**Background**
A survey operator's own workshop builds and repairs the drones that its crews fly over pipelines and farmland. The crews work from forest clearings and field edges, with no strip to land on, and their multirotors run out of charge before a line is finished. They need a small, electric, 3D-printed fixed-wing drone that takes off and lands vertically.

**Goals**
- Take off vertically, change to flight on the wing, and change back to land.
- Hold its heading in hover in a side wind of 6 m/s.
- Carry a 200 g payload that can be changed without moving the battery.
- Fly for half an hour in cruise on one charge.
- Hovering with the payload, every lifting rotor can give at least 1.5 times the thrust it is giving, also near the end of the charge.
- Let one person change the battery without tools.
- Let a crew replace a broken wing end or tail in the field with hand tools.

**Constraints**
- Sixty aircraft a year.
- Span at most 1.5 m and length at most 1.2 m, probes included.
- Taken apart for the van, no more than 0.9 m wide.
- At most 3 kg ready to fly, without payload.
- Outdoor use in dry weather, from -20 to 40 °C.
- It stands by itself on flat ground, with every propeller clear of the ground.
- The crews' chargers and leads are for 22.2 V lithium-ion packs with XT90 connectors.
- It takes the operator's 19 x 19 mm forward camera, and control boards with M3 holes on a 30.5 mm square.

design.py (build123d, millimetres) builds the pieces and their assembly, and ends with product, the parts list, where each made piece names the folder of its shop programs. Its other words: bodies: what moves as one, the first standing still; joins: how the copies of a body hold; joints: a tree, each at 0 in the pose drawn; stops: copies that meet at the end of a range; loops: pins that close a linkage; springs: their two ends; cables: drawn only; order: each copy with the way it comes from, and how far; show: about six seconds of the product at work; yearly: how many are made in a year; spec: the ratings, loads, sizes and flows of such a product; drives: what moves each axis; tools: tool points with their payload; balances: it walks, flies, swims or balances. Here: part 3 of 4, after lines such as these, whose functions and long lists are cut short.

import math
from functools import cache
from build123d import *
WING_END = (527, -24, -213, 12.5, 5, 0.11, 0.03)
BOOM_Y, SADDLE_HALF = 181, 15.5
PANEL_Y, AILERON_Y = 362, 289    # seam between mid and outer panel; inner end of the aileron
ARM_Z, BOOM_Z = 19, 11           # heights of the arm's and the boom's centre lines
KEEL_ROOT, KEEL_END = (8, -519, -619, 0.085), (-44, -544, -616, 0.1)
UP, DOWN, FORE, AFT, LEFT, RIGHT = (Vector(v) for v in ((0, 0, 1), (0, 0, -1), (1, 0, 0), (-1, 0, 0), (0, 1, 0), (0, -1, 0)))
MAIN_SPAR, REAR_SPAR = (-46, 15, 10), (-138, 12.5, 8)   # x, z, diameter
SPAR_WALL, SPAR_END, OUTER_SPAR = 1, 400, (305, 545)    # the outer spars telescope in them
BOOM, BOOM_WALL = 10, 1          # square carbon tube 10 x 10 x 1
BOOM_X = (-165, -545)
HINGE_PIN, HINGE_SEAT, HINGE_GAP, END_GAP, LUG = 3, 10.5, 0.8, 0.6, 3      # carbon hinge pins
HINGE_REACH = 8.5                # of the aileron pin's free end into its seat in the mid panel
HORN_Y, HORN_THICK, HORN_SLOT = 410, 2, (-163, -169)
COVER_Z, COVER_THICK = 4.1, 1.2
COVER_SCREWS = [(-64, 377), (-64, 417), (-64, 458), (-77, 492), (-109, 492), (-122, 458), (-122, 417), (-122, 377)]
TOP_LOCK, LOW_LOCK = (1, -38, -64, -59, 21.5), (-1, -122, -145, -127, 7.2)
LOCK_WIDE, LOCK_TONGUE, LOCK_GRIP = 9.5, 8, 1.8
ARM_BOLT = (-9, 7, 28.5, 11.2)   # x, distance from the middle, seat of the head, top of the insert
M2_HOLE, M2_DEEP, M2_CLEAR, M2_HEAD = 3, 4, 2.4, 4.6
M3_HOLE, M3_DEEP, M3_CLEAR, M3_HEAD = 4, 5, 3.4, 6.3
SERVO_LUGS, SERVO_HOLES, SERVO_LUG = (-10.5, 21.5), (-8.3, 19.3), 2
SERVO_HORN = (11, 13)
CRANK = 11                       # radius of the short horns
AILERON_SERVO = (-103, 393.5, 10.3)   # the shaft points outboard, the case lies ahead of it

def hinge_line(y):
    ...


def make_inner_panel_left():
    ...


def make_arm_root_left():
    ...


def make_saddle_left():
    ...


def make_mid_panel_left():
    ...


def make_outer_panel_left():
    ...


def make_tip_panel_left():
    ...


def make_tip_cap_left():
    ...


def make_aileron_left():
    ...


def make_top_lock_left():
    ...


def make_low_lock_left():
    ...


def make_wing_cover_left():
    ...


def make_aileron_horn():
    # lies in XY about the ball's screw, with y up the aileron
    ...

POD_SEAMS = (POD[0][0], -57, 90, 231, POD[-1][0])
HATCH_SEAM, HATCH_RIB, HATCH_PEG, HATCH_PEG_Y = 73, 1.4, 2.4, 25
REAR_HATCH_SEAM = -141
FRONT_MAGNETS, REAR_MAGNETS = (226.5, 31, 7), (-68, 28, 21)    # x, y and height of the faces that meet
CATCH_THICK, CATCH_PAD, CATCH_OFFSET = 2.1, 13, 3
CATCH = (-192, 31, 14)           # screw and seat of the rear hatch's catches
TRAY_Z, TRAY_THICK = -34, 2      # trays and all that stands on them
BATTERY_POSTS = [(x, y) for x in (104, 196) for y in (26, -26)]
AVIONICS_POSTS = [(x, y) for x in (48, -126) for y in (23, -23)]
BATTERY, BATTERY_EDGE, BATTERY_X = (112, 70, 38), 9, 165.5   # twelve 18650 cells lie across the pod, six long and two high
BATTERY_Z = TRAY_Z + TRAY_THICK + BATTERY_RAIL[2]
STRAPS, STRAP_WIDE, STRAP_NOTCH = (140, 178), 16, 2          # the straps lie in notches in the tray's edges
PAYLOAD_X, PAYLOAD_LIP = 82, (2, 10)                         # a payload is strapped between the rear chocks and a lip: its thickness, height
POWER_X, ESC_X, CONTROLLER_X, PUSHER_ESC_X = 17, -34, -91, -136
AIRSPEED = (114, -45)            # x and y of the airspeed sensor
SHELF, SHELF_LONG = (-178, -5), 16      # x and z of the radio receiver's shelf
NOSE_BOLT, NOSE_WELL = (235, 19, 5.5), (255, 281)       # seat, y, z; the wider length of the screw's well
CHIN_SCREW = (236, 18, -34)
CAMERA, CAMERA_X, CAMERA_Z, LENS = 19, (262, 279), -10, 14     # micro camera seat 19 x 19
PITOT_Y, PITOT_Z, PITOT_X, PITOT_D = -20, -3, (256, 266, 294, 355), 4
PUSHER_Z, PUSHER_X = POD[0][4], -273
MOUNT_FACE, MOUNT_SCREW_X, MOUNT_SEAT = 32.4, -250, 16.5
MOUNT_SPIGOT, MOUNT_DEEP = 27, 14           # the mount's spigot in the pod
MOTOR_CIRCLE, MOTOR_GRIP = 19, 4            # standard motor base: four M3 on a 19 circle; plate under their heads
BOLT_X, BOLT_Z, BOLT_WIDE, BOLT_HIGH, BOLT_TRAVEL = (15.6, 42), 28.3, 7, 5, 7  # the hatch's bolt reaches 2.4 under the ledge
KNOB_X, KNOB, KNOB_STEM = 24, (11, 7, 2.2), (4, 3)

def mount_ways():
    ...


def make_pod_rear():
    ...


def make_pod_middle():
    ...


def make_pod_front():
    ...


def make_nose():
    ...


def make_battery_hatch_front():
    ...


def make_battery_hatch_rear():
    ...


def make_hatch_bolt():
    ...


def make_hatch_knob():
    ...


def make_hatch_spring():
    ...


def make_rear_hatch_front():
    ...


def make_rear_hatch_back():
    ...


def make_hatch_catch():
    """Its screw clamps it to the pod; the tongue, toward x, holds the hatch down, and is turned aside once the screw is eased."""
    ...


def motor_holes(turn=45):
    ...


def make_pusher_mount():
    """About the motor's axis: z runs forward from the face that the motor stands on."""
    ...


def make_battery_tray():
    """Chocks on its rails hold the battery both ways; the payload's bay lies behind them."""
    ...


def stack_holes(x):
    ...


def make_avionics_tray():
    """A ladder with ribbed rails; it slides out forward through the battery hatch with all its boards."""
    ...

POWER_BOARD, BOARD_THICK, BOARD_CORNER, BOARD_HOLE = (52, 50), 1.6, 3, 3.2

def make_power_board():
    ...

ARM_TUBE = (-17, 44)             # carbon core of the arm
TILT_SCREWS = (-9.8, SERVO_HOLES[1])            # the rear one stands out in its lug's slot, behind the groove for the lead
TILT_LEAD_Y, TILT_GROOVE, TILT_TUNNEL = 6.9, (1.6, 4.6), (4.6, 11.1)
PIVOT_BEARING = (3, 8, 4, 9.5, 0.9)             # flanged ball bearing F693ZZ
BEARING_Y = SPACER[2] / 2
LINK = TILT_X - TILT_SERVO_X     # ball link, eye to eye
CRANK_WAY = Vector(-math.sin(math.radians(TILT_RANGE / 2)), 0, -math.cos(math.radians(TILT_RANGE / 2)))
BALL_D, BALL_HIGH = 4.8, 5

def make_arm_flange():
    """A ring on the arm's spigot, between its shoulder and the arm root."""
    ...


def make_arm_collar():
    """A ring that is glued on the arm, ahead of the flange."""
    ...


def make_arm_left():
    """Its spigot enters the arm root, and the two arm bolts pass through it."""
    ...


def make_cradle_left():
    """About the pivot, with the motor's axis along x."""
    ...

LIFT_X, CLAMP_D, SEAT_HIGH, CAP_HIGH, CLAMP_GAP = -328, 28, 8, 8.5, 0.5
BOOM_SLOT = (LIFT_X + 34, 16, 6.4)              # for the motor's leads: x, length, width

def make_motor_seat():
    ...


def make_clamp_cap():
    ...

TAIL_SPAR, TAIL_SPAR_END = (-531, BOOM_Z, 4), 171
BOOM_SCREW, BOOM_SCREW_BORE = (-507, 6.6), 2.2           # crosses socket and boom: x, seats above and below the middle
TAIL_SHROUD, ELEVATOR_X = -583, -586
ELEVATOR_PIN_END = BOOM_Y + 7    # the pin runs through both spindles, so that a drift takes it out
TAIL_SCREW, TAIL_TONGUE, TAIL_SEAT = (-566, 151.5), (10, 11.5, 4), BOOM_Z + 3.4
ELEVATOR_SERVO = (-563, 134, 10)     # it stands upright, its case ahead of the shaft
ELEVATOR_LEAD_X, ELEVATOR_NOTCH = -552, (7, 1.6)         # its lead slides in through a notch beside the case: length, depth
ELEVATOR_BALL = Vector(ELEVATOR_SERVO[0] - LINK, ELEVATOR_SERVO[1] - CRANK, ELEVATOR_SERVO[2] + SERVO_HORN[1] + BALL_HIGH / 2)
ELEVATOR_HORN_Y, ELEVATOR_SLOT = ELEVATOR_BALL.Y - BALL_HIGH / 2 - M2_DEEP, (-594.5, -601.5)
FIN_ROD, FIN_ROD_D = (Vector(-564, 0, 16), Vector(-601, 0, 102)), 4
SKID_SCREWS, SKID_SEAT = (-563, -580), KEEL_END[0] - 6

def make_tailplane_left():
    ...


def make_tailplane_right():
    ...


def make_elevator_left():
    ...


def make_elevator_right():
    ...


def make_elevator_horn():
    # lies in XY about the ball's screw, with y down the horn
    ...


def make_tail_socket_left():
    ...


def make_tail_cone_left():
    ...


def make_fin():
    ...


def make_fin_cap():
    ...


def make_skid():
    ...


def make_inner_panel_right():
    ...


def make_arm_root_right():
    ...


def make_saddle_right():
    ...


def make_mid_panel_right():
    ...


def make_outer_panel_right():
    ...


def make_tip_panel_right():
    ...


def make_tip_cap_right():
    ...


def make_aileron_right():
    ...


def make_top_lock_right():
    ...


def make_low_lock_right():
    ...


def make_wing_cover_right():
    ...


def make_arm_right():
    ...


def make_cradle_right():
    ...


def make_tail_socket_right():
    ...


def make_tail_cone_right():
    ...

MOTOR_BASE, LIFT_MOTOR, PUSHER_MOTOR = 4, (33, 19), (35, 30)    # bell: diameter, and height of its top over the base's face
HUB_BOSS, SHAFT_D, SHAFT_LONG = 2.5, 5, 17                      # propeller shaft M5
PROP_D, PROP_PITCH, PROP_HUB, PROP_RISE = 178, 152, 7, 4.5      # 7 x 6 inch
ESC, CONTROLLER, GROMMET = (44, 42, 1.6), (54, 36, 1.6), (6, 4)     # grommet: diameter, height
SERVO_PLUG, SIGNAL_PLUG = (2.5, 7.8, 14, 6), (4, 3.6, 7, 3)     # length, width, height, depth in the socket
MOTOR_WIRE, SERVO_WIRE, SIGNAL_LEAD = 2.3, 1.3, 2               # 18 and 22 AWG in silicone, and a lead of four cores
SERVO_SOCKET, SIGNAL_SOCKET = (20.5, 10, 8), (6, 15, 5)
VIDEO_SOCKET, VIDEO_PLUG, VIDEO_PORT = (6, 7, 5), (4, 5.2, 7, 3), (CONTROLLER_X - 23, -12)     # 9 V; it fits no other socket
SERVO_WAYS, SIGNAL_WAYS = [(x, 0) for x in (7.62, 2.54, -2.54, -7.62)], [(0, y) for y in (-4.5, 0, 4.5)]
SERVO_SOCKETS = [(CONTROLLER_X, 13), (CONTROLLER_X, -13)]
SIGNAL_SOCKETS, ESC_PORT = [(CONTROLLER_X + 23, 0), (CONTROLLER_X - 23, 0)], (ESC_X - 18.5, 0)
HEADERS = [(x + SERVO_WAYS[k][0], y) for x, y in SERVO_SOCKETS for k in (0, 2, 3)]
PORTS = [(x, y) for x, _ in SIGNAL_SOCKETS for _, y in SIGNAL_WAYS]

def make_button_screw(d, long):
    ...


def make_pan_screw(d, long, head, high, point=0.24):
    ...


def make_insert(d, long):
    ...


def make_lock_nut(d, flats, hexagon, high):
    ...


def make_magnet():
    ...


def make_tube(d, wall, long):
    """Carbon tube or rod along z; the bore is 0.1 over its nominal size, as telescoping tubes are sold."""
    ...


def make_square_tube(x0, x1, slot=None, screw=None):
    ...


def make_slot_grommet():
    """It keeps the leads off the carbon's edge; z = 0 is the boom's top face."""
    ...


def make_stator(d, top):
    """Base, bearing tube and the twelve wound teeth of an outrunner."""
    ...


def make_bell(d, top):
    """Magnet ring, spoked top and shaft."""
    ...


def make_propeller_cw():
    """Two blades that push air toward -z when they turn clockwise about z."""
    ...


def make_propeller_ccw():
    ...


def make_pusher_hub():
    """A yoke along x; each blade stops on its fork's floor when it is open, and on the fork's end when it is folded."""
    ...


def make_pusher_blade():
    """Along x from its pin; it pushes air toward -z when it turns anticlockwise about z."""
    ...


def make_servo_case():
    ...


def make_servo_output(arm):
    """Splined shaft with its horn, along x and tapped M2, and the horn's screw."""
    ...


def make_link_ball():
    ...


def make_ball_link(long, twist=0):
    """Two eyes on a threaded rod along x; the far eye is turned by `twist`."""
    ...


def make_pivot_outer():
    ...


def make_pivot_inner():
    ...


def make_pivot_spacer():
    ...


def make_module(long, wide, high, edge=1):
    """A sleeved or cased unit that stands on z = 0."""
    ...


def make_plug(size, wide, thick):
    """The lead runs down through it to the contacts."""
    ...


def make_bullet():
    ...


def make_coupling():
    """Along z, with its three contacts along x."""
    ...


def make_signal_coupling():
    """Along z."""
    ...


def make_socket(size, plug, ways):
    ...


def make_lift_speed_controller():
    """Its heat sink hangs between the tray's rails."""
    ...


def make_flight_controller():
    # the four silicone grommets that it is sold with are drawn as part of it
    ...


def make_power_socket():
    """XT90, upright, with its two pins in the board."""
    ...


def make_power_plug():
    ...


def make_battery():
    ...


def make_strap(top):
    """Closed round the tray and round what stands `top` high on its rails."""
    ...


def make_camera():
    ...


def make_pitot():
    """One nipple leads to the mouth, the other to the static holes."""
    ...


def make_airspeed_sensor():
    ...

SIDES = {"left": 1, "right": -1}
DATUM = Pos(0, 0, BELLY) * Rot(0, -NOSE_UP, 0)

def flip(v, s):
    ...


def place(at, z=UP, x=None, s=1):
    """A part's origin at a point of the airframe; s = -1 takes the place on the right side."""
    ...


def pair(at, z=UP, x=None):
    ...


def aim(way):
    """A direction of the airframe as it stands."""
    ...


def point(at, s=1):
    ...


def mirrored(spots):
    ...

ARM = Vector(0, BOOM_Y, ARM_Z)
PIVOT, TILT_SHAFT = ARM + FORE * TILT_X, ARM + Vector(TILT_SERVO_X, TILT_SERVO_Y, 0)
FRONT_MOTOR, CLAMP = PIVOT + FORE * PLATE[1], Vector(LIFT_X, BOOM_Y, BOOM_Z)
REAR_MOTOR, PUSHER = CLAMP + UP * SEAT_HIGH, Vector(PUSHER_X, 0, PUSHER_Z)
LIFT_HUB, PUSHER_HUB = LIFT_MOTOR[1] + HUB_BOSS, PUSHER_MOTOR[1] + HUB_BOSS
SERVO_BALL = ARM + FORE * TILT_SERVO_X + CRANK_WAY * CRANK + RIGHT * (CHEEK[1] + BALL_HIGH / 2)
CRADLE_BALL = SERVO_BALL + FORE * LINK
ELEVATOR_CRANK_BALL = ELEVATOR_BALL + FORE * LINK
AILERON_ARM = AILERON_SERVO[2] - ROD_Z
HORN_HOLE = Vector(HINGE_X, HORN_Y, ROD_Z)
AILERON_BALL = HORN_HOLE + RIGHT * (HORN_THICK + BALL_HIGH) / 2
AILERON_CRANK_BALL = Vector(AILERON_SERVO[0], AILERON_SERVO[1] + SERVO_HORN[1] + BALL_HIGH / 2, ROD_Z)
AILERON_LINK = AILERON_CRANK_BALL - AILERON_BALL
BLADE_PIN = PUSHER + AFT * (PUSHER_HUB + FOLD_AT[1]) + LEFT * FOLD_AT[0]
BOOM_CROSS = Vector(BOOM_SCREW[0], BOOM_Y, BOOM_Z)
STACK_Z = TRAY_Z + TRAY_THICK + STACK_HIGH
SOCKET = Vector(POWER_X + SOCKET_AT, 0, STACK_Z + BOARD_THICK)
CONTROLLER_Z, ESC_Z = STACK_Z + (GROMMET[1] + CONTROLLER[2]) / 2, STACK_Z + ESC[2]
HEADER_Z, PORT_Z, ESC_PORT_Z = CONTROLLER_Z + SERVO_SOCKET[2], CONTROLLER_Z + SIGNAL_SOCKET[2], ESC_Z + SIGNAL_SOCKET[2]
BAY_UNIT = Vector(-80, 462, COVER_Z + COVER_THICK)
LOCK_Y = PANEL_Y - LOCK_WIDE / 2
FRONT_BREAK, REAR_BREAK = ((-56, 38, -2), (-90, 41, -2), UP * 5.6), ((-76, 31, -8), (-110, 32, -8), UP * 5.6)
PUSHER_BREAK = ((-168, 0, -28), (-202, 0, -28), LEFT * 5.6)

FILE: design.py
AILERON_BREAK, BAY_BREAK = (((x, 322, 14), (x, 358, 14), FORE * 2.54) for x in (-100, -84))
ELEVATOR_BREAK = ((ELEVATOR_LEAD_X, 169, BOOM_Z), (ELEVATOR_LEAD_X, 145, BOOM_Z), FORE * 2.54)
TILT_BREAK = (*(ARM + (x, TILT_LEAD_Y, 0) for x in (54.5, 81.5)), UP * 2.54)

# the seat of each screw's head, and the way that the head faces
SCREWS = {
    "Tray screw": [(Vector(x, y, TRAY_Z + TRAY_THICK), UP) for x, y in AVIONICS_POSTS + BATTERY_POSTS],
    "Board screw": [(Vector(x, y, STACK_Z + BOARD_THICK), UP) for x, y in stack_holes(POWER_X) + stack_holes(ESC_X)],
    "Controller screw": [(Vector(x, y, STACK_Z + GROMMET[1]), UP) for x, y in stack_holes(CONTROLLER_X)],
    "Nose screw": mirrored([(NOSE_BOLT, FORE)]),
    "Chin screw": mirrored([(CHIN_SCREW, DOWN)]),
    "Mount screw": [(Vector(MOUNT_SCREW_X, 0, PUSHER_Z) + way * MOUNT_SEAT, way) for way in mount_ways()],
    "Motor screw": mirrored([(FRONT_MOTOR + Vector(-MOTOR_GRIP, y, z), AFT) for y, z in motor_holes()])
    + [(PUSHER + Vector(MOTOR_GRIP, y, z), FORE) for y, z in motor_holes(0)],
    "Clamp screw": mirrored([(CLAMP + Vector(x, y, -CAP_HIGH), DOWN) for x, y in motor_holes()]),
    "Catch screw": mirrored([(Vector(CATCH) + UP * CATCH_THICK, UP)]),
    "Lock screw": mirrored([((x, LOCK_Y, seat + side * LOCK_GRIP), UP * side) for side, _, _, x, seat in (TOP_LOCK, LOW_LOCK)]),
    "Cover screw": mirrored([((x, y, COVER_Z), DOWN) for x, y in COVER_SCREWS]),
    "Arm bolt": mirrored([((ARM_BOLT[0], BOOM_Y + y, ARM_BOLT[2]), UP) for y in (ARM_BOLT[1], -ARM_BOLT[1])]),
    "Pivot axle": mirrored([(PIVOT + RIGHT * (BEARING_Y + PIVOT_BEARING[2]), RIGHT)]),
    "Servo screw": mirrored([(TILT_SHAFT + Vector(x, -SERVO_LUG, 0), RIGHT) for x in TILT_SCREWS])
    + mirrored([(Vector(AILERON_SERVO) + Vector(x, SERVO_LUG, 0), LEFT) for x in SERVO_HOLES])
    + [(Vector(ELEVATOR_SERVO) + Vector(x, 0, SERVO_LUG), UP) for x in SERVO_HOLES],
    "Link screw": mirrored([(ball + RIGHT * BALL_HIGH / 2, RIGHT) for ball in (SERVO_BALL, CRADLE_BALL)])
    + [(ELEVATOR_CRANK_BALL + UP * BALL_HIGH / 2, UP), (ELEVATOR_BALL + LEFT * BALL_HIGH / 2, LEFT)]
    + mirrored([(AILERON_CRANK_BALL + LEFT * BALL_HIGH / 2, LEFT)]),
    "Horn screw": mirrored([(AILERON_BALL + RIGHT * BALL_HIGH / 2, RIGHT)]),
    "Boom screw": mirrored([(BOOM_CROSS + UP * BOOM_SCREW[1], UP)]),
    "Tail screw": mirrored([((*TAIL_SCREW, TAIL_SEAT), UP)]),
    "Skid screw": mirrored([((x, BOOM_Y, SKID_SEAT), DOWN) for x in SKID_SCREWS]),
}


def under(screw, grip):
    return [(at - way * grip, way) for at, way in SCREWS[screw]]


# the mouth of each insert, and the way that it faces
INSERTS = {
    "Tray insert": under("Tray screw", TRAY_THICK),
    "Board insert": under("Board screw", BOARD_THICK) + under("Controller screw", GROMMET[1]),
    "Nose insert": under("Nose screw", NOSE_BOLT[0] - POD_SEAMS[3]),
    "Mount insert": under("Mount screw", MOUNT_SEAT - MOUNT_SPIGOT / 2 + 0.2),
    "Catch insert": under("Catch screw", CATCH_THICK),
    "Lock insert": under("Lock screw", LOCK_GRIP),
    "Cover insert": under("Cover screw", COVER_THICK),
    "Arm insert": [(at, DOWN) for at, _ in under("Arm bolt", ARM_BOLT[2] - ARM_BOLT[3] + M3_DEEP)],
    "Link insert": [under("Link screw", BALL_HIGH)[k] for k in (1, 3, 5)],
    "Tail insert": under("Tail screw", TAIL_SEAT - BOOM_Z - TAIL_TONGUE[2] / 2),
    "Skid insert": under("Skid screw", KEEL_END[0] - SKID_SEAT),
}

def fitted(name, part):
    return [place(at, way) * part for at, way in {**SCREWS, **INSERTS}[name]]


def on_run(run, s=1, wire=0):
    """The place of a connector in the middle of a lead's straight run."""
    start, end, step = (Vector(v) for v in run)
    return place((start + end) / 2 + step * wire, end - start, step, s)


def magnets():
    return [(Vector(x, s * y, z), way) for way in (DOWN, UP) for x, y, z in (FRONT_MAGNETS, REAR_MAGNETS) for s in (1, -1)]


if __name__ == "__main__":
    m3x6, m3x8, m3x20, m3x22, m3x35 = (make_button_screw(3, long) for long in (6, 8, 20, 22, 35))
    m2x5, m2x6, m2x8, m2x10, m2x16 = (make_pan_screw(2, long, 4, 1.6) for long in (5, 6, 8, 10, 16))
    tapping = make_pan_screw(2.2, 6.5, 4.2, 1.8, 0.9)
    insert_m3, insert_m2 = make_insert(3, M3_DEEP), make_insert(2, M2_DEEP)
    stator, bell, servo, ball = make_stator(*LIFT_MOTOR), make_bell(*LIFT_MOTOR), make_servo_case(), make_link_ball()
    short_horn, long_horn = make_servo_output(CRANK), make_servo_output(AILERON_ARM)
    prop_nut, pivot_nut, m2_nut = make_lock_nut(5, 8, 4.7, 6.2), make_lock_nut(3, 5.5, 2.4, 4), make_lock_nut(2, 4, 1.6, 2.2)
    magnet, strap, blade = make_magnet(), make_strap(BATTERY[2]), make_pusher_blade()
    link, aileron_link = make_ball_link(LINK), make_ball_link(AILERON_LINK.length)
    outer_ring, inner_ring, spacer = make_pivot_outer(), make_pivot_inner(), make_pivot_spacer()
    flange, collar, seat, cap = make_arm_flange(), make_arm_collar(), make_motor_seat(), make_clamp_cap()
    fin, fin_cap, skid = make_fin(), make_fin_cap(), make_skid()
    horn, catch = make_aileron_horn(), make_hatch_catch()
    outer_long = OUTER_SPAR[1] - OUTER_SPAR[0]
    outer_spar, outer_rear_spar = (make_tube(d - 2 * SPAR_WALL, SPAR_WALL, outer_long) for _, _, d in (MAIN_SPAR, REAR_SPAR))
    pin_ends = hinge_line(AILERON_Y - HINGE_REACH), hinge_line(WING_END[0] + HINGE_SEAT)
    aileron_pin, fin_spar = make_tube(HINGE_PIN, 0, WING_END[0] - AILERON_Y + HINGE_SEAT + HINGE_REACH), make_tube(FIN_ROD_D, 1, 93)
    boom, arm_core = make_square_tube(*BOOM_X[::-1], BOOM_SLOT, BOOM_SCREW[0]), make_square_tube(*ARM_TUBE)
    servo_plug, signal_plug = make_plug(SERVO_PLUG, 3 * SERVO_WIRE, SERVO_WIRE), make_plug(SIGNAL_PLUG, SIGNAL_LEAD, SIGNAL_LEAD)
    bullet, coupling, signal_coupling, grommet = make_bullet(), make_coupling(), make_signal_coupling(), make_slot_grommet()
    motor_breaks = [(run, s) for s in (1, -1) for run in (FRONT_BREAK, REAR_BREAK)] + [(PUSHER_BREAK, 1)]
    servo_breaks = [(run, s) for s in (1, -1) for run in (AILERON_BREAK, TILT_BREAK)] + [(ELEVATOR_BREAK, 1)]
    servo_socket, signal_socket = make_socket(SERVO_SOCKET, SERVO_PLUG, SERVO_WAYS), make_socket(SIGNAL_SOCKET, SIGNAL_PLUG, SIGNAL_WAYS)
    bearings = [place(PIVOT + way * BEARING_Y, way, FORE, s) for s in (1, -1) for way in (RIGHT, LEFT)]
    lift_motors = pair(FRONT_MOTOR, FORE, UP) + pair(REAR_MOTOR, UP, FORE)
    fins = [DATUM * Pos(0, s * BOOM_Y, 0) for s in (1, -1)]

    assembly = Compound(children=[
        DATUM * make_pod_middle(),  # Pod middle-1
        DATUM * make_pod_rear(),  # Pod rear-1
        DATUM * make_pod_front(),  # Pod front-1
        DATUM * make_nose(),  # Nose-1
        DATUM * make_battery_hatch_front(),  # Battery hatch front-1
        DATUM * make_battery_hatch_rear(),  # Battery hatch rear-1
        DATUM * make_hatch_bolt(),  # Hatch bolt-1
        DATUM * make_hatch_knob(),  # Hatch knob-1
        place((BOLT_X[1], 0, BOLT_Z), FORE) * make_hatch_spring(),  # Hatch spring-1
        DATUM * make_rear_hatch_front(),  # Rear hatch front-1
        DATUM * make_rear_hatch_back(),  # Rear hatch back-1
        *[at * catch for at in pair(CATCH, UP, RIGHT)],  # Hatch catch
        *[place(at, way) * magnet for at, way in magnets()],  # Hatch magnet
        place(PUSHER, FORE, LEFT) * make_pusher_mount(),  # Pusher mount-1
        DATUM * make_battery_tray(),  # Battery tray-1
        DATUM * make_avionics_tray(),  # Avionics tray-1
        place((BATTERY_X, 0, BATTERY_Z), UP, FORE) * make_battery(),  # Battery-1
        *[place((x, 0, BATTERY_Z), UP, FORE) * strap for x in STRAPS],  # Battery strap
        place((PAYLOAD_X, 0, BATTERY_Z), UP, FORE) * make_strap(0),  # Payload strap-1
        place((POWER_X, 0, STACK_Z), UP, FORE) * make_power_board(),  # Power board-1
        place(SOCKET, UP, FORE) * make_power_socket(),  # Power socket-1
        place(SOCKET, UP, FORE) * make_power_plug(),  # Battery plug-1
        place((ESC_X, 0, STACK_Z), UP, FORE) * make_lift_speed_controller(),  # Lift speed controller-1
        place((CONTROLLER_X, 0, STACK_Z), UP, FORE) * make_flight_controller(),  # Flight controller-1
        *[place((x, y, CONTROLLER_Z), UP, FORE) * servo_socket for x, y in SERVO_SOCKETS],  # Servo socket
        *[place((x, y, CONTROLLER_Z), UP, FORE) * signal_socket for x, y in SIGNAL_SOCKETS],  # Signal socket
        place((*ESC_PORT, ESC_Z), UP, FORE) * signal_socket,  # Signal socket-3
        *[place((x, y, HEADER_Z - SERVO_PLUG[3]), UP, FORE) * servo_plug for x, y in HEADERS],  # Servo plug
        *[place((x, y, PORT_Z - SIGNAL_PLUG[3]), UP, FORE) * signal_plug for x, y in PORTS],  # Signal plug
        place((*ESC_PORT, ESC_PORT_Z - SIGNAL_PLUG[3]), UP, FORE) * signal_plug,  # Signal plug-7
        place((*VIDEO_PORT, CONTROLLER_Z), UP, FORE) * make_socket(VIDEO_SOCKET, VIDEO_PLUG, [(0, 0)]),  # Video socket-1
        place((*VIDEO_PORT, PORT_Z - VIDEO_PLUG[3]), UP, FORE) * make_plug(VIDEO_PLUG, SIGNAL_LEAD, SIGNAL_LEAD),  # Video plug-1
        *[on_run(run, s, wire) * bullet for run, s in motor_breaks for wire in (-1, 0, 1)],  # Motor connector
        *[on_run(run, s) * coupling for run, s in servo_breaks],  # Lead coupling
        *[on_run(BAY_BREAK, s) * signal_coupling for s in (1, -1)],  # Signal coupling
        place((PUSHER_ESC_X, 0, TRAY_Z + TRAY_THICK), UP, FORE) * make_module(30, 16, 7),  # Pusher speed controller-1
        place(BAY_UNIT, UP, FORE) * make_module(22, 22, 8),  # Satellite receiver-1
        place((*AIRSPEED, TRAY_Z + TRAY_THICK), UP, FORE) * make_airspeed_sensor(),  # Airspeed sensor-1
        place((0, PITOT_Y, PITOT_Z), FORE, UP) * make_pitot(),  # Pitot tube-1
        place((0, 0, CAMERA_Z), UP, FORE) * make_camera(),  # Camera-1
        place((SHELF[0], 0, SHELF[1]), UP, FORE) * make_module(14, 22, 6),  # Radio receiver-1
        place(BAY_UNIT, UP, FORE, -1) * make_module(22, 22, 7),  # Video transmitter-1
        place((MAIN_SPAR[0], -SPAR_END, MAIN_SPAR[1]), LEFT) * make_tube(MAIN_SPAR[2], SPAR_WALL, 2 * SPAR_END),  # Main spar-1
        place((REAR_SPAR[0], -SPAR_END, REAR_SPAR[1]), LEFT) * make_tube(REAR_SPAR[2], SPAR_WALL, 2 * SPAR_END),  # Rear spar-1
        *[at * outer_spar for at in pair((MAIN_SPAR[0], OUTER_SPAR[0], MAIN_SPAR[1]), LEFT)],  # Outer spar
        *[at * outer_rear_spar for at in pair((REAR_SPAR[0], OUTER_SPAR[0], REAR_SPAR[1]), LEFT)],  # Outer rear spar
        DATUM * make_inner_panel_left(),  # Inner panel left-1
        DATUM * make_inner_panel_right(),  # Inner panel right-1
        DATUM * make_arm_root_left(),  # Arm root left-1
        DATUM * make_arm_root_right(),  # Arm root right-1
        DATUM * make_saddle_left(),  # Saddle left-1
        DATUM * make_saddle_right(),  # Saddle right-1
        DATUM * make_mid_panel_left(),  # Mid panel left-1
        DATUM * make_mid_panel_right(),  # Mid panel right-1
        DATUM * make_outer_panel_left(),  # Outer panel left-1
        DATUM * make_outer_panel_right(),  # Outer panel right-1
        DATUM * make_tip_panel_left(),  # Tip panel left-1
        DATUM * make_tip_panel_right(),  # Tip panel right-1
        DATUM * make_tip_cap_left(),  # Tip cap left-1
        DATUM * make_tip_cap_right(),  # Tip cap right-1
        DATUM * make_aileron_left(),  # Aileron left-1
        DATUM * make_aileron_right(),  # Aileron right-1
        DATUM * make_top_lock_left(),  # Top lock left-1
        DATUM * make_top_lock_right(),  # Top lock right-1
        DATUM * make_low_lock_left(),  # Low lock left-1
        DATUM * make_low_lock_right(),  # Low lock right-1
        DATUM * make_wing_cover_left(),  # Wing cover left-1
        DATUM * make_wing_cover_right(),  # Wing cover right-1
        DATUM * make_tail_socket_left(),  # Tail socket left-1
        DATUM * make_tail_socket_right(),  # Tail socket right-1
        DATUM * make_tail_cone_left(),  # Tail cone left-1
        DATUM * make_tail_cone_right(),  # Tail cone right-1
        *[place(flip(HORN_HOLE, s), RIGHT, FORE) * horn for s in (1, -1)],  # Aileron horn
        *[at * aileron_pin for at in pair(pin_ends[0], pin_ends[1] - pin_ends[0])],  # Aileron pin
        *[at * aileron_link for at in pair(AILERON_BALL, UP.cross(AILERON_LINK), AILERON_LINK)],  # Aileron link
        *[place(at, LEFT, FORE, s) * ball for s in (1, -1) for at in (AILERON_CRANK_BALL, AILERON_BALL)],  # Aileron link ball
        *[at * m2_nut for at in pair(HORN_HOLE + LEFT * HORN_THICK / 2, LEFT, FORE)],  # Horn nut
        *[at * servo for at in pair(AILERON_SERVO, LEFT, FORE)],  # Aileron servo
        *[at * long_horn for at in pair(AILERON_SERVO, LEFT, DOWN)],  # Aileron servo output
        *[at * flange for at in pair(ARM, UP, FORE)],  # Arm flange
        *[at * arm_core for at in pair(ARM, UP, FORE)],  # Arm core
        *[at * collar for at in pair(ARM, UP, FORE)],  # Arm collar
        place(ARM, UP, FORE) * make_arm_left(),  # Arm left-1
        place(ARM, UP, FORE, -1) * make_arm_right(),  # Arm right-1
        place(PIVOT, UP, FORE) * make_cradle_left(),  # Cradle left-1
        place(PIVOT, UP, FORE, -1) * make_cradle_right(),  # Cradle right-1
        *[at * outer_ring for at in bearings],  # Pivot bearing outer ring
        *[at * inner_ring for at in bearings],  # Pivot bearing inner ring
        *[at * spacer for at in pair(PIVOT, LEFT, FORE)],  # Pivot spacer
        *[at * pivot_nut for at in pair(PIVOT + LEFT * (BEARING_Y + PIVOT_BEARING[2]), LEFT, FORE)],  # Pivot nut
        *[at * servo for at in pair(TILT_SHAFT, RIGHT, FORE)],  # Tilt servo
        *[at * short_horn for at in pair(TILT_SHAFT, RIGHT, CRANK_WAY)],  # Tilt servo output
        *[at * link for at in pair(SERVO_BALL, RIGHT, FORE)],  # Tilt link
        *[place(at, RIGHT, FORE, s) * ball for s in (1, -1) for at in (SERVO_BALL, CRADLE_BALL)],  # Tilt link ball
        *[at * stator for at in lift_motors],  # Lift motor stator
        *[at * bell for at in lift_motors],  # Lift motor rotor
        place(PUSHER, AFT, (0, 1, 1)) * make_stator(*PUSHER_MOTOR),  # Pusher motor stator-1
        place(PUSHER, AFT, (0, 1, 1)) * make_bell(*PUSHER_MOTOR),  # Pusher motor rotor-1
        place(FRONT_MOTOR + FORE * LIFT_HUB, FORE, (0, 1, 2)) * make_propeller_cw(),  # Propeller CW-1
        place(REAR_MOTOR + UP * LIFT_HUB, UP, FORE, -1) * make_propeller_cw(),  # Propeller CW-2
        place(FRONT_MOTOR + FORE * LIFT_HUB, FORE, (0, 1, 2), -1) * make_propeller_ccw(),  # Propeller CCW-1
        place(REAR_MOTOR + UP * LIFT_HUB, UP, FORE) * make_propeller_ccw(),  # Propeller CCW-2
        place(PUSHER + AFT * PUSHER_HUB, AFT, LEFT) * make_pusher_hub(),  # Pusher hub-1
        *[at * blade for at in pair(BLADE_PIN, LEFT, AFT)],  # Pusher blade
        *[at * Pos(0, 0, LIFT_HUB + PROP_HUB) * prop_nut for at in lift_motors],  # Propeller nut
        place(PUSHER + AFT * (PUSHER_HUB + PROP_HUB), AFT) * prop_nut,  # Propeller nut-5
        *[at * boom for at in pair((0, BOOM_Y, BOOM_Z), UP, FORE)],  # Boom
        *[at * m2_nut for at in pair(BOOM_CROSS + DOWN * BOOM_SCREW[1], DOWN, FORE)],  # Boom nut
        *[at * grommet for at in pair((BOOM_SLOT[0], BOOM_Y, BOOM_Z + BOOM / 2), UP, FORE)],  # Slot grommet
        *[at * seat for at in pair(CLAMP, UP, FORE)],  # Motor seat
        *[at * cap for at in pair(CLAMP, DOWN, FORE)],  # Clamp cap
        DATUM * make_tailplane_left(),  # Tailplane left-1
        DATUM * make_tailplane_right(),  # Tailplane right-1
        DATUM * make_elevator_left(),  # Elevator left-1
        DATUM * make_elevator_right(),  # Elevator right-1
        place((ELEVATOR_BALL.X, ELEVATOR_HORN_Y, ELEVATOR_BALL.Z), LEFT, FORE) * make_elevator_horn(),  # Elevator horn-1
        place((ELEVATOR_X, -ELEVATOR_PIN_END, BOOM_Z), LEFT) * make_tube(HINGE_PIN, 0, 2 * ELEVATOR_PIN_END),  # Elevator pin-1
        place((TAIL_SPAR[0], -TAIL_SPAR_END, BOOM_Z), LEFT) * make_tube(TAIL_SPAR[2], 1, 2 * TAIL_SPAR_END),  # Tail spar-1
        place(ELEVATOR_SERVO, UP, FORE) * servo,  # Elevator servo-1
        place(ELEVATOR_SERVO, UP, RIGHT) * short_horn,  # Elevator servo output-1
        place(ELEVATOR_CRANK_BALL, UP, AFT) * make_ball_link(LINK, 90),  # Elevator link-1
        *[place(at, way, FORE) * ball for at, way in ((ELEVATOR_CRANK_BALL, UP), (ELEVATOR_BALL, LEFT))],  # Elevator link ball
        *[at * fin for at in fins],  # Fin
        *[at * fin_cap for at in fins],  # Fin cap
        *[at * skid for at in fins],  # Skid
        *[at * fin_spar for at in pair(FIN_ROD[0] + LEFT * BOOM_Y, FIN_ROD[1] - FIN_ROD[0])],  # Fin spar
        *fitted("Tray screw", m3x6),  # Tray screw, nylon patch
        *fitted("Board screw", m3x6),  # Board screw, nylon patch
        *fitted("Controller screw", m3x8),  # Controller screw, nylon patch
        *fitted("Nose screw", m3x8),  # Nose screw, nylon patch
        *fitted("Mount screw", m3x8),  # Mount screw, nylon patch
        *fitted("Motor screw", m3x8),  # Motor screw, nylon patch
        *fitted("Clamp screw", m3x20),  # Clamp screw, nylon patch
        *fitted("Arm bolt", m3x22),  # Arm bolt, nylon patch
        *fitted("Pivot axle", m3x35),  # Pivot axle
        *fitted("Cover screw", m2x5),  # Cover screw, nylon patch
        *fitted("Lock screw", m2x5),  # Lock screw, nylon patch
        *fitted("Tail screw", m2x5),  # Tail screw, nylon patch
        *fitted("Catch screw", m2x6),  # Catch screw, nylon patch
        *fitted("Link screw", m2x8),  # Link screw, nylon patch
        *fitted("Horn screw", m2x10),  # Horn screw
        *fitted("Boom screw", m2x16),  # Boom screw
        *fitted("Skid screw", m2x10),  # Skid screw, nylon patch
        *fitted("Servo screw", tapping),  # Servo screw
        *fitted("Chin screw", tapping),  # Chin screw
        *fitted("Tray insert", insert_m3),  # Tray insert
        *fitted("Board insert", insert_m3),  # Board insert
        *fitted("Nose insert", insert_m3),  # Nose insert
        *fitted("Mount insert", insert_m3),  # Mount insert
        *fitted("Arm insert", insert_m3),  # Arm insert
        *fitted("Catch insert", insert_m2),  # Catch insert
        *fitted("Lock insert", insert_m2),  # Lock insert
        *fitted("Cover insert", insert_m2),  # Cover insert
        *fitted("Link insert", insert_m2),  # Link insert
        *fitted("Tail insert", insert_m2),  # Tail insert
        *fitted("Skid insert", insert_m2),  # Skid insert
    ])


# ---------------------------------------------------------------- pieces
BLUE, GREY, PALE, DARK, BLACK, RED = (f"{c} plastic" for c in ("#8fb0bc", "#7b7c7e", "#a4aeb1", "#55575a", "#202124", "#7a1420"))
SLATE, GRAPHITE = "#8f989b plastic", "#6c6d70 plastic"
HANDED = {"Inner panel": BLUE, "Arm root": BLUE, "Saddle": GREY, "Mid panel": BLUE, "Outer panel": BLUE, "Tip panel": BLUE, "Tip cap": BLUE,
          "Aileron": BLUE, "Top lock": GREY, "Low lock": GREY, "Wing cover": DARK, "Arm": GRAPHITE, "Cradle": GRAPHITE, "Tailplane": PALE,
          "Elevator": PALE, "Tail socket": PALE, "Tail cone": PALE}
PRINTED = {"Pod middle": BLUE, "Pod rear": BLUE, "Pod front": BLUE, "Nose": BLUE, "Battery hatch front": BLUE, "Battery hatch rear": BLUE,
           "Rear hatch front": BLUE, "Rear hatch back": BLUE, "Hatch bolt": RED, "Hatch knob": RED, "Hatch catch": RED, "Pusher mount": PALE,
           "Battery tray": GREY, "Avionics tray": GREY, "Aileron horn": DARK, "Elevator horn": DARK, "Arm flange": GRAPHITE, "Arm collar": GRAPHITE,
           "Motor seat": DARK, "Clamp cap": GREY, "Fin": SLATE, "Fin cap": SLATE, "Skid": SLATE,
           **{f"{name} {hand}": finish for name, finish in HANDED.items() for hand in SIDES}}
FILAMENT = ("Battery tray", "Hatch catch", "Aileron horn", "Elevator horn")


def made(name, material, finish):
    return {"folder": name.lower().replace(" ", "_"), "material": material, "finish": finish}


def unit(what, grams, finish=BLACK, material="ABS", **more):
    # a bought unit is listed with its main material only
    return {"bought": what, "grams": grams, "finish": finish, "material": material, **more}


def carbon(what, grams, finish="#26282b plastic"):
    return unit(f"carbon fibre {what}", grams, finish, "carbon fibre")


def thread(d, pitch, start, end, male=False):
    return {"male": male, "d": d, "pitch": pitch, "from": list(start), "to": list(end)}


def motor(what, size, grams):
    holes = [thread(3, 0.5, (x, y, 0), (x, y, MOTOR_BASE)) for x, y in motor_holes()]
    shaft = thread(SHAFT_D, 0.8, (0, 0, size[1] + SHAFT_LONG), (0, 0, size[1] + HUB_BOSS + 4), True)
    return (unit(what, grams[0], "#3a2c26 paint", "aluminium 6061-T6", threads=holes),
            unit(what, grams[1], "#2e2f33 paint", "aluminium 6061-T6", threads=[shaft]))


LIFT_MOTORS = motor("brushless outrunner motor 2807, 1300 rpm/V, 22.2 V 30 A, sensorless", LIFT_MOTOR, (27, 20))
PUSHER_MOTORS = motor("brushless outrunner motor 2812, 1300 rpm/V, 22.2 V 30 A, sensorless", PUSHER_MOTOR, (42, 30))
TILT_SERVO = "metal-gear micro servo with potentiometer, 23 x 12, 6 V, 0.6 N m"
SURFACE_SERVO = "metal-gear micro servo with potentiometer, 23 x 12, 6 V, 0.22 N m"
HORN_THREAD, LONG_HORN_THREAD = ([thread(2, 0.4, (arm, 0, SERVO_HORN[1]), (arm, 0, SERVO_HORN[0]))] for arm in (CRANK, AILERON_ARM))
BEARING = "flanged ball bearing F693ZZ, 3 x 8 x 4"
BALL_LINK, LONG_BALL_LINK = "ball link rod M2, 35 between eyes", "ball link rod M2, 57 between eyes"
FOLDING_PROPELLER = "folding propeller 7 x 6 inch, anticlockwise, with blades that spring shut"
STANDARD = {"ISO7380 M3x6": ["Tray screw", "Board screw"], "ISO7380 M3x8": ["Controller screw", "Nose screw", "Mount screw", "Motor screw"],
            "ISO7380 M3x20": ["Clamp screw"], "ISO7380 M3x22": ["Arm bolt"], "ISO7380 M3x35": ["Pivot axle"],
            "ISO7045 M2x5": ["Cover screw", "Lock screw", "Tail screw"], "ISO7045 M2x6": ["Catch screw"], "ISO7045 M2x8": ["Link screw"],
            "ISO7045 M2x10": ["Horn screw", "Skid screw"], "ISO7045 M2x16": ["Boom screw"], "TAPPING 2.2x6.5": ["Servo screw", "Chin screw"],
            "INSERT M3x5": ["Tray insert", "Board insert", "Nose insert", "Mount insert", "Arm insert"],
            "INSERT M2x4": ["Catch insert", "Lock insert", "Cover insert", "Link insert", "Tail insert", "Skid insert"],
            "ISO10511 M2": ["Horn nut", "Boom nut"], "ISO10511 M3": ["Pivot nut"], "ISO7040 M5": ["Propeller nut"], "MAGNET 6x3": ["Hatch magnet"]}
PATCHED = [name for name in SCREWS if name not in ("Pivot axle", "Horn screw", "Boom screw", "Servo screw", "Chin screw")]


def named(name):
    """Screws in metal threads are bought with a locking patch; through screws have a lock nut, and tapping screws hold by their own thread."""
    return f"{name}, nylon patch" if name in PATCHED else name


pieces = {
    **{name: made(name, "PETG" if name in FILAMENT else "PA12", finish) for name, finish in PRINTED.items()},
    "Hatch spring": made("Hatch spring", "stainless steel 304", "stainless steel"),
    "Power board": made("Power board", "FR4", "green"),
    **{named(name): {"bought": size, **({"finish": "blackened steel"} if size.startswith(("ISO", "TAP")) else {})}
       for size, names in STANDARD.items() for name in names},
    "Main spar": carbon("tube 10 x 8 x 800", 35), "Rear spar": carbon("tube 8 x 6 x 800", 27),
    "Outer spar": carbon("tube 8 x 6 x 240", 8), "Outer rear spar": carbon("tube 6 x 4 x 240", 6),
    "Boom": carbon("square tube 10 x 10 x 1, 380 long, slotted and drilled", 21, "#8c9597 paint"),
    "Arm core": carbon("square tube 10 x 10 x 1, 61 long", 3.5),
    "Tail spar": carbon("tube 4 x 2 x 342", 5), "Fin spar": carbon("tube 4 x 2 x 93", 1.3),
    "Aileron pin": carbon("rod 3 x 257", 2.8), "Elevator pin": carbon("rod 3 x 376", 4.1),
    "Lift motor stator": LIFT_MOTORS[0], "Lift motor rotor": LIFT_MOTORS[1],
    "Pusher motor stator": PUSHER_MOTORS[0], "Pusher motor rotor": PUSHER_MOTORS[1],
    "Propeller CW": unit("two-blade propeller 7 x 6 inch, clockwise", 5, "clear", "PC"),
    "Propeller CCW": unit("two-blade propeller 7 x 6 inch, anticlockwise", 5, "clear", "PC"),
    "Pusher hub": unit(FOLDING_PROPELLER, 4, "#2e2f33 paint", "aluminium 6061-T6"), "Pusher blade": unit(FOLDING_PROPELLER, 2, "clear", "PC"),
    "Tilt servo": unit(TILT_SERVO, 18), "Tilt servo output": unit(TILT_SERVO, 2, material="aluminium 6061-T6", threads=HORN_THREAD),
    "Aileron servo": unit(SURFACE_SERVO, 12),
    "Aileron servo output": unit(SURFACE_SERVO, 1.8, material="aluminium 6061-T6", threads=LONG_HORN_THREAD),
    "Elevator servo": unit(SURFACE_SERVO, 12), "Elevator servo output": unit(SURFACE_SERVO, 1.5, material="aluminium 6061-T6", threads=HORN_THREAD),
    "Tilt link": unit(BALL_LINK, 1.2, material="PA6"), "Tilt link ball": unit(BALL_LINK, 0.3, "blackened steel", "stainless steel 303"),
    "Aileron link": unit(LONG_BALL_LINK, 1.7, material="PA6"),
    "Aileron link ball": unit(LONG_BALL_LINK, 0.3, "blackened steel", "stainless steel 303"),
    "Elevator link": unit(BALL_LINK + ", crossed", 1.2, material="PA6"),
    "Elevator link ball": unit(BALL_LINK + ", crossed", 0.3, "blackened steel", "stainless steel 303"),
    "Pivot bearing outer ring": unit(BEARING, 0.6, "steel", "stainless steel 420"),
    "Pivot bearing inner ring": unit(BEARING, 0.3, "steel", "stainless steel 420"),
    "Pivot spacer": unit("steel spacer for M3, 4.5 x 3.2 x 22", 1.4, "steel", "stainless steel 303"),
    "Battery": unit("lithium-ion battery 6S2P 18650, 22.2 V 6 Ah, 110 A, 150 A for 10 s, with charge protection and thermistor",
                    600, "#2a55a8 plastic", "PVC"),
    **{name: unit("hook-and-loop strap 16 x 300", 3, material="fabric", flexible=True) for name in ("Battery strap", "Payload strap")},
    "Battery plug": unit("XT90 plug, 90 A", 8, "yellow plastic", "PA6"), "Power socket": unit("XT90 board socket, 90 A", 7, "yellow plastic", "PA6"),
    "Servo socket": unit("servo socket for four plugs, 3 A each", 1, material="PA6"),
    "Signal socket": unit("signal socket for three plugs, 1 A each", 0.3, "white plastic", "PA6"),
    "Servo plug": unit("keyed servo plug, three pins at 2.54, 3 A", 0.3, material="PA6"),
    "Signal plug": unit("keyed signal plug, four pins, 1 A", 0.1, "white plastic", "PA6"),
    "Video socket": unit("video socket for one plug, 1 A", 0.2, material="PA6"),
    "Video plug": unit("keyed video plug, four pins, 1 A", 0.1, material="PA6"),
    "Signal coupling": unit("extension plug and socket, four pins, 1 A", 0.4, "white plastic", "PA6"),
    "Motor connector": unit("3.5 bullet connector, plug and socket in a sleeve, 40 A", 0.9, material="brass C360"),
    "Lead coupling": unit("servo extension plug and socket, three pins at 2.54, 3 A", 0.9, material="PA6"),
    "Slot grommet": unit("oval grommet for a slot 16 x 6.4 in a 1 wall", 0.1, "grey rubber", "rubber EPDM"),
    "Lift speed controller": unit("four-in-one brushless motor driver with heat sink, 22.2 V 4 x 50 A, holes 30.5", 24, "#1c1c1e plastic", "FR4"),
    "Pusher speed controller": unit("brushless motor driver, 22.2 V 51 A", 9, material="PVC"),
    "Flight controller": unit("wing flight controller on grommets, 22.2 V, with gyros, barometer, current input, 13 outputs and "
                              "regulators of 6 V 8 A, 5 V 2 A and 9 V 2 A, holes 30.5", 25, "#1d5fa0 plastic", "FR4"),
    "Satellite receiver": unit("GNSS receiver with compass, CAN, 5 V", 9, "#c8b08a plastic"),
    "Airspeed sensor": unit("differential pressure sensor, I2C, 5 V", 4, "green plastic"),
    "Pitot tube": unit("pitot-static tube 4 x 100", 4, "aluminium", "aluminium 6061-T6"),
    "Camera": unit("micro camera 19 x 19, 5 V", 8), "Radio receiver": unit("radio receiver 2.4 GHz with antenna, 5 V", 3),
    "Video transmitter": unit("video transmitter 5.8 GHz with antenna, 9 V", 8),
}


def copies(name, *numbers):
    return [f"{named(name)}-{k}" for k in numbers]


def of_side(name, k, each):
    """The copies on the left (k = 1) or on the right (k = 2), where each side has `each`."""
    return copies(name, *range(each * (k - 1) + 1, each * k + 1))


def put(names, way=None, travel=40, path=None, **more):
    names = [names] if isinstance(names, str) else names
    if path:
        return {"put": names, "path": [aim(move) for move in path]}
    return {"put": names, **({} if way is None else {"from": aim(way), "travel": travel}), **more}


def drive_in(names, travel=30):
    """Screws or inserts, each along its own axis."""
    way = lambda copy: {**SCREWS, **INSERTS}[copy.rpartition("-")[0].partition(",")[0]][int(copy.rpartition("-")[2]) - 1][1]
    ways = {tuple(round(c, 4) for c in way(copy)) for copy in names}
    return [put([copy for copy in names if (way(copy) - Vector(w)).length < 0.01], w, travel) for w in sorted(ways)]


def group(name, steps, way=None, travel=40, **more):
    return [{"group": name, "steps": steps}, put("@" + name, way, travel, **more)]


def joint(name, on, moves, at, axis, s=1, span=None, kind="hinge", **more):
    return {"name": name, "type": kind, "on": on, "moves": moves, "at": point(at, s), "axis": aim(axis),
            **({"range": span} if span else {}), **more}


def glue(*chain):
    return [[a, b, "glue"] for a, b in zip(chain, chain[1:])]


def melted(inserts, host):
    return [[insert, host, "press"] for insert in inserts]


def rounded(corners, d):
    """Straight runs between corners, rounded at a little over three diameters: the corner's number, a point and its direction."""
    corners, radius = [Vector(c) for c in corners], 3.3 * d
    ways = [(b - a).normalized() for a, b in zip(corners, corners[1:])]
    spots = [(0, corners[0], ways[0])]
    for k, (corner, before, after) in enumerate(zip(corners[1:], ways, ways[1:]), 1):
        lead = max(radius * math.tan(math.radians(before.get_angle(after)) / 2), 1)
        spots += [(k, corner - before * lead, before), (k, corner + after * lead, after)]
    return spots + [(len(ways), corners[-1], ways[-1])]


def wire(d, colour, spots, s=1, last="frame"):
    """It ends on body `last`."""
    on = ["frame"] * (len(spots) - 1) + [last]
    return {"d": d, "finish": f"{colour} rubber" if colour != "clear" else colour,
            "through": [[body, point(at, s), aim(flip(way, s))] for body, (_, at, way) in zip(on, spots)]}


def cable(d, colour, corners, s=1):
    return wire(d, colour, rounded(corners, d), s)


class Connectors(tuple):
    """The point of a lead at which its plugs meet their sockets."""


def three_wires(d, colours, corners, s=1, last="frame", room=1):
    """A bundle, which lies flat at each corner that is given with its step from wire to wire, and parts at its connectors."""
    corners, steps = zip(*(corner if len(tuple(corner)) == 2 else (corner, None) for corner in corners))
    wires, aside, ranks = ([], [], []), Vector(1, 1, 1), (-1, 0, 1)
    for k, at, way in rounded(corners, d + room):
        if steps[k] is None:
            aside = (aside - way * aside.dot(way)).normalized()
            offsets = [aside * d * n / 2 + way.cross(aside) * d * (0.58 if n == 0 else -0.29) for n in ranks]
        else:
            aside = steps[k] * math.copysign(1, steps[k].dot(aside))
            offsets = [aside * n for n in ranks]
        for spots, offset in zip(wires, offsets):
            spots.append((k, at + offset, way))
    cut = next((2 * k for k, corner in enumerate(corners) if isinstance(corner, Connectors)), 0)
    return ([wire(d, colour, spots[:cut], s) for colour, spots in zip(colours, wires) if cut]
            + [wire(d, colour, spots[cut:], s, last) for colour, spots in zip(colours, wires)])


def motor_lead(corners, *more, **tight):
    return three_wires(MOTOR_WIRE, ["black"] * 3, corners, *more, **tight)


def servo_lead(corners, s=1):
    """Minus, plus and signal."""
    return three_wires(SERVO_WIRE, ("brown", "red", "orange"), corners, s)


def through_plugs(run):
    start, end, step = run
    return [(start, step), (Connectors((Vector(start) + Vector(end)) / 2), step), (end, step)]


# A hover takes 7.5 N from each front rotor and 5.2 N from each rear one; with the payload, 8.4 N and 5.3 N.
ROTOR = {"rated": 0.15, "peak": 0.22, "speed": 103200}     # the peak takes 30 A at 15.7 V, and gives 13.9 N of thrust at 17,200 rpm
bodies = {"frame": [], "battery hatch": ["Battery hatch front-1", "Battery hatch rear-1", "Hatch spring-1", *copies("Hatch magnet", 5, 6)],
          "rear hatch": ["Rear hatch front-1", "Rear hatch back-1", *copies("Hatch magnet", 7, 8)],
          "hatch bolt": ["Hatch bolt-1", "Hatch knob-1"], "pusher rotor": ["Pusher motor rotor-1", "Pusher hub-1", "Propeller nut-5"],
          "elevator": ["Elevator left-1", "Elevator right-1", "Elevator horn-1", "Link insert-3", *copies("Link screw", 6), "Elevator link ball-2"],
          "elevator crank": ["Elevator servo output-1", *copies("Link screw", 5), "Elevator link ball-1"], "elevator link": ["Elevator link-1"]}
joints = [
    # Both hatches are lifted off by hand. Shut, two pairs of magnets (13 N) hold the front end of each, and the bolt or the catches
    # its rear end; the magnets aren't listed as a join
    joint("battery hatch", "frame", "battery hatch", (HATCH_SEAM, 0, BOLT_Z), UP, span=[0, 60], kind="slide", comes_out=True, holds_by="hand",
          after={"hatch bolt": BOLT_TRAVEL}),
    joint("rear hatch", "frame", "rear hatch", (REAR_HATCH_SEAM, 0, 24), UP, span=[0, 40], kind="slide", comes_out=True, holds_by="hand",
          after={"left catch screw": 360, "right catch screw": 360, "left catch": 180, "right catch": 180}),
    joint("hatch bolt", "battery hatch", "hatch bolt", (KNOB_X, 0, BOLT_Z), FORE, span=[0, BOLT_TRAVEL], kind="slide"),
    joint("pusher", "frame", "pusher rotor", PUSHER, FORE),
    joint("elevator", "frame", "elevator", (ELEVATOR_X, 0, BOOM_Z), LEFT, span=[-25, 25]),
    joint("elevator crank", "frame", "elevator crank", ELEVATOR_SERVO, UP),
    joint("elevator link", "elevator crank", "elevator link", ELEVATOR_CRANK_BALL, UP, kind="ball"),
]
loops = [{"between": ["elevator link", "elevator"], "type": "ball", "at": point(ELEVATOR_BALL)}]

drives = [{"joint": "pusher", "by": ["Pusher motor stator-1", "Pusher motor rotor-1"], **ROTOR},
          # the elevator's link gears its servo down by 1.3
          {"joint": "elevator", "by": ["Elevator servo-1", "Elevator servo output-1"], "rated": 0.15, "peak": 0.28, "speed": 380}]
plugs = of_side("Servo plug", 1, len(HEADERS)) + of_side("Signal plug", 1, len(PORTS)) + ["Video plug-1"]
sockets = copies("Servo socket", 1, 2) + copies("Signal socket", 1, 2) + ["Video socket-1"]
joins = [
    *glue("Pod rear-1", "Pod middle-1", "Pod front-1"), *glue("Battery hatch front-1", "Battery hatch rear-1"),
    *glue("Rear hatch front-1", "Rear hatch back-1"), *glue("Hatch knob-1", "Hatch bolt-1"),
    *glue("Main spar-1", "Pod middle-1"), *glue("Rear spar-1", "Pod rear-1"),
    *glue("Tail spar-1", "Tailplane left-1", "Tailplane right-1"), *glue("Elevator horn-1", "Elevator left-1", "Elevator right-1"),
    # a dab of hot-melt glue holds each of these three, and lets go when they are changed
    *glue("Camera-1", "Nose-1", "Pitot tube-1"), *glue("Elevator pin-1", "Tail socket left-1"),
    *glue("Radio receiver-1", "Pod rear-1"), *glue("Airspeed sensor-1", "Battery tray-1"), *glue("Pusher speed controller-1", "Avionics tray-1"),
    *glue("Satellite receiver-1", "Wing cover left-1"), *glue("Video transmitter-1", "Wing cover right-1"),
    ["Power socket-1", "Power board-1", "solder"],
    # the bought boards come with these sockets soldered on; they are fitted as pieces of their own
    ["Signal socket-3", "Lift speed controller-1", "solder"], *([socket, "Flight controller-1", "solder"] for socket in sockets),
    ["Battery plug-1", "Power socket-1", "press"], ["Video plug-1", "Video socket-1", "press"],
    *([f"Servo plug-{k}", f"Servo socket-{1 if y > 0 else 2}", "press"] for k, (_, y) in enumerate(HEADERS, 1)),
    *([f"Signal plug-{k}", f"Signal socket-{socket}", "press"] for k, socket in enumerate((1, 1, 1, 2, 2, 2, 3), 1)),
    *([strap, held, "tie"] for strap in copies("Battery strap", 1, 2) for held in ("Battery-1", "Battery tray-1")),
    ["Payload strap-1", "Battery tray-1", "tie"],
    *([magnet, host, "glue"] for k, host in enumerate(("Pod front-1", "Pod rear-1", "Battery hatch front-1", "Rear hatch front-1"), 1)
      for magnet in of_side("Hatch magnet", k, 2)),
    *melted(copies("Tray insert", 1, 2), "Pod middle-1"), *melted(copies("Tray insert", 3, 4) + copies("Catch insert", 1, 2), "Pod rear-1"),
    *melted(copies("Tray insert", 5, 6, 7, 8) + copies("Nose insert", 1, 2), "Pod front-1"),
    *melted(of_side("Board insert", 1, 12), "Avionics tray-1"),
    *melted(of_side("Mount insert", 1, 4), "Pusher mount-1"), *melted(["Link insert-3"], "Elevator horn-1"),
]
# The leads are drawn in with a cord as each panel, arm and boom goes on; the order lists only their connectors
order = [
    put("Pod middle-1"), *drive_in(copies("Tray insert", 1, 2)),
    *group("pod rear", [put("Pod rear-1"), *drive_in(copies("Tray insert", 3, 4) + copies("Catch insert", 1, 2)),
                        put(copies("Hatch magnet", 3, 4) + ["Radio receiver-1"], UP)], AFT),
    *group("pod front", [
        put("Pod front-1"), *drive_in(copies("Tray insert", 5, 6, 7, 8) + copies("Nose insert", 1, 2)), put(copies("Hatch magnet", 1, 2), UP)], FORE),
    put(["Main spar-1", "Rear spar-1"], LEFT, 520),
    *group("avionics", [
        put("Avionics tray-1"), *drive_in(of_side("Board insert", 1, 12)), *group("power", [put("Power board-1"), put("Power socket-1", UP)], UP),
        put(["Lift speed controller-1", "Flight controller-1", "Pusher speed controller-1"], UP), put([*sockets, "Signal socket-3"], UP),
        *drive_in(of_side("Board screw", 1, 8) + of_side("Controller screw", 1, 4)), put("Signal plug-7", UP)],
           path=[[0, 0, 2], [155, 0, 0], [0, 0, 45], [18, 0, 0], [0, 0, 40]]),
    *drive_in(copies("Tray screw", 1, 2, 3, 4)),
    *group("battery tray", [put("Battery tray-1"), put("Airspeed sensor-1", UP)], path=[[0, 0, 15], [-6, 0, 0], [0, 0, 70]]),
    *drive_in(copies("Tray screw", 5, 6, 7, 8)),
    *group("nose", [put("Nose-1"), put("Camera-1", AFT, 60), put("Pitot tube-1", AFT, 130)], FORE),
    *drive_in(copies("Nose screw", 1, 2), 60), *drive_in(copies("Chin screw", 1, 2)),
    *group("pusher", [put("Pusher mount-1"), *drive_in(of_side("Mount insert", 1, 4)), put(["Pusher motor stator-1", "Pusher motor rotor-1"], AFT),
                      *drive_in(copies("Motor screw", 9, 10, 11, 12), 45)], AFT),
    *drive_in(of_side("Mount screw", 1, 4)),
]
tail_steps = [
    put("Tailplane left-1"), put("Tailplane right-1", RIGHT), put("Tail spar-1", LEFT, 330), *drive_in(copies("Tail insert", 1, 2)),
    put(["Elevator servo-1", "Elevator servo output-1"], UP), *drive_in(copies("Servo screw", 9, 10)),
    *group("elevator", [put("Elevator left-1"), put("Elevator right-1", RIGHT),
                        *group("elevator horn", [put("Elevator horn-1"), *drive_in(["Link insert-3"])], UP)], AFT),
    put("Elevator pin-1", LEFT, 350), put("Lead coupling-5", LEFT),
    put(["Elevator link-1", "Elevator link ball-1", "Elevator link ball-2"], (0, 1, 1), 30), *drive_in(copies("Link screw", 5, 6)),
]
cables, propellers = [], []
inner, outer = BOOM_Y - 1.1, BOOM_Y + 2.4       # two leads lie side by side in arm and boom
flat = LEFT * MOTOR_WIRE
pins, port, esc_port = HEADER_Z - SERVO_PLUG[3], PORT_Z - SIGNAL_PLUG[3], ESC_PORT_Z - SIGNAL_PLUG[3]


def from_header(k, high=17):
    return [((*HEADERS[k], pins), LEFT * SERVO_WIRE), ((*HEADERS[k], pins + SERVO_PLUG[2] + 2), LEFT * SERVO_WIRE), (*HEADERS[k], high)]


def bight(x, far):
    """Slack in the inner panel."""
    return [((a, y, 17), UP * SERVO_WIRE) for a, y in ((x, 114), (far, 114), (far, 152), (x, 152))]
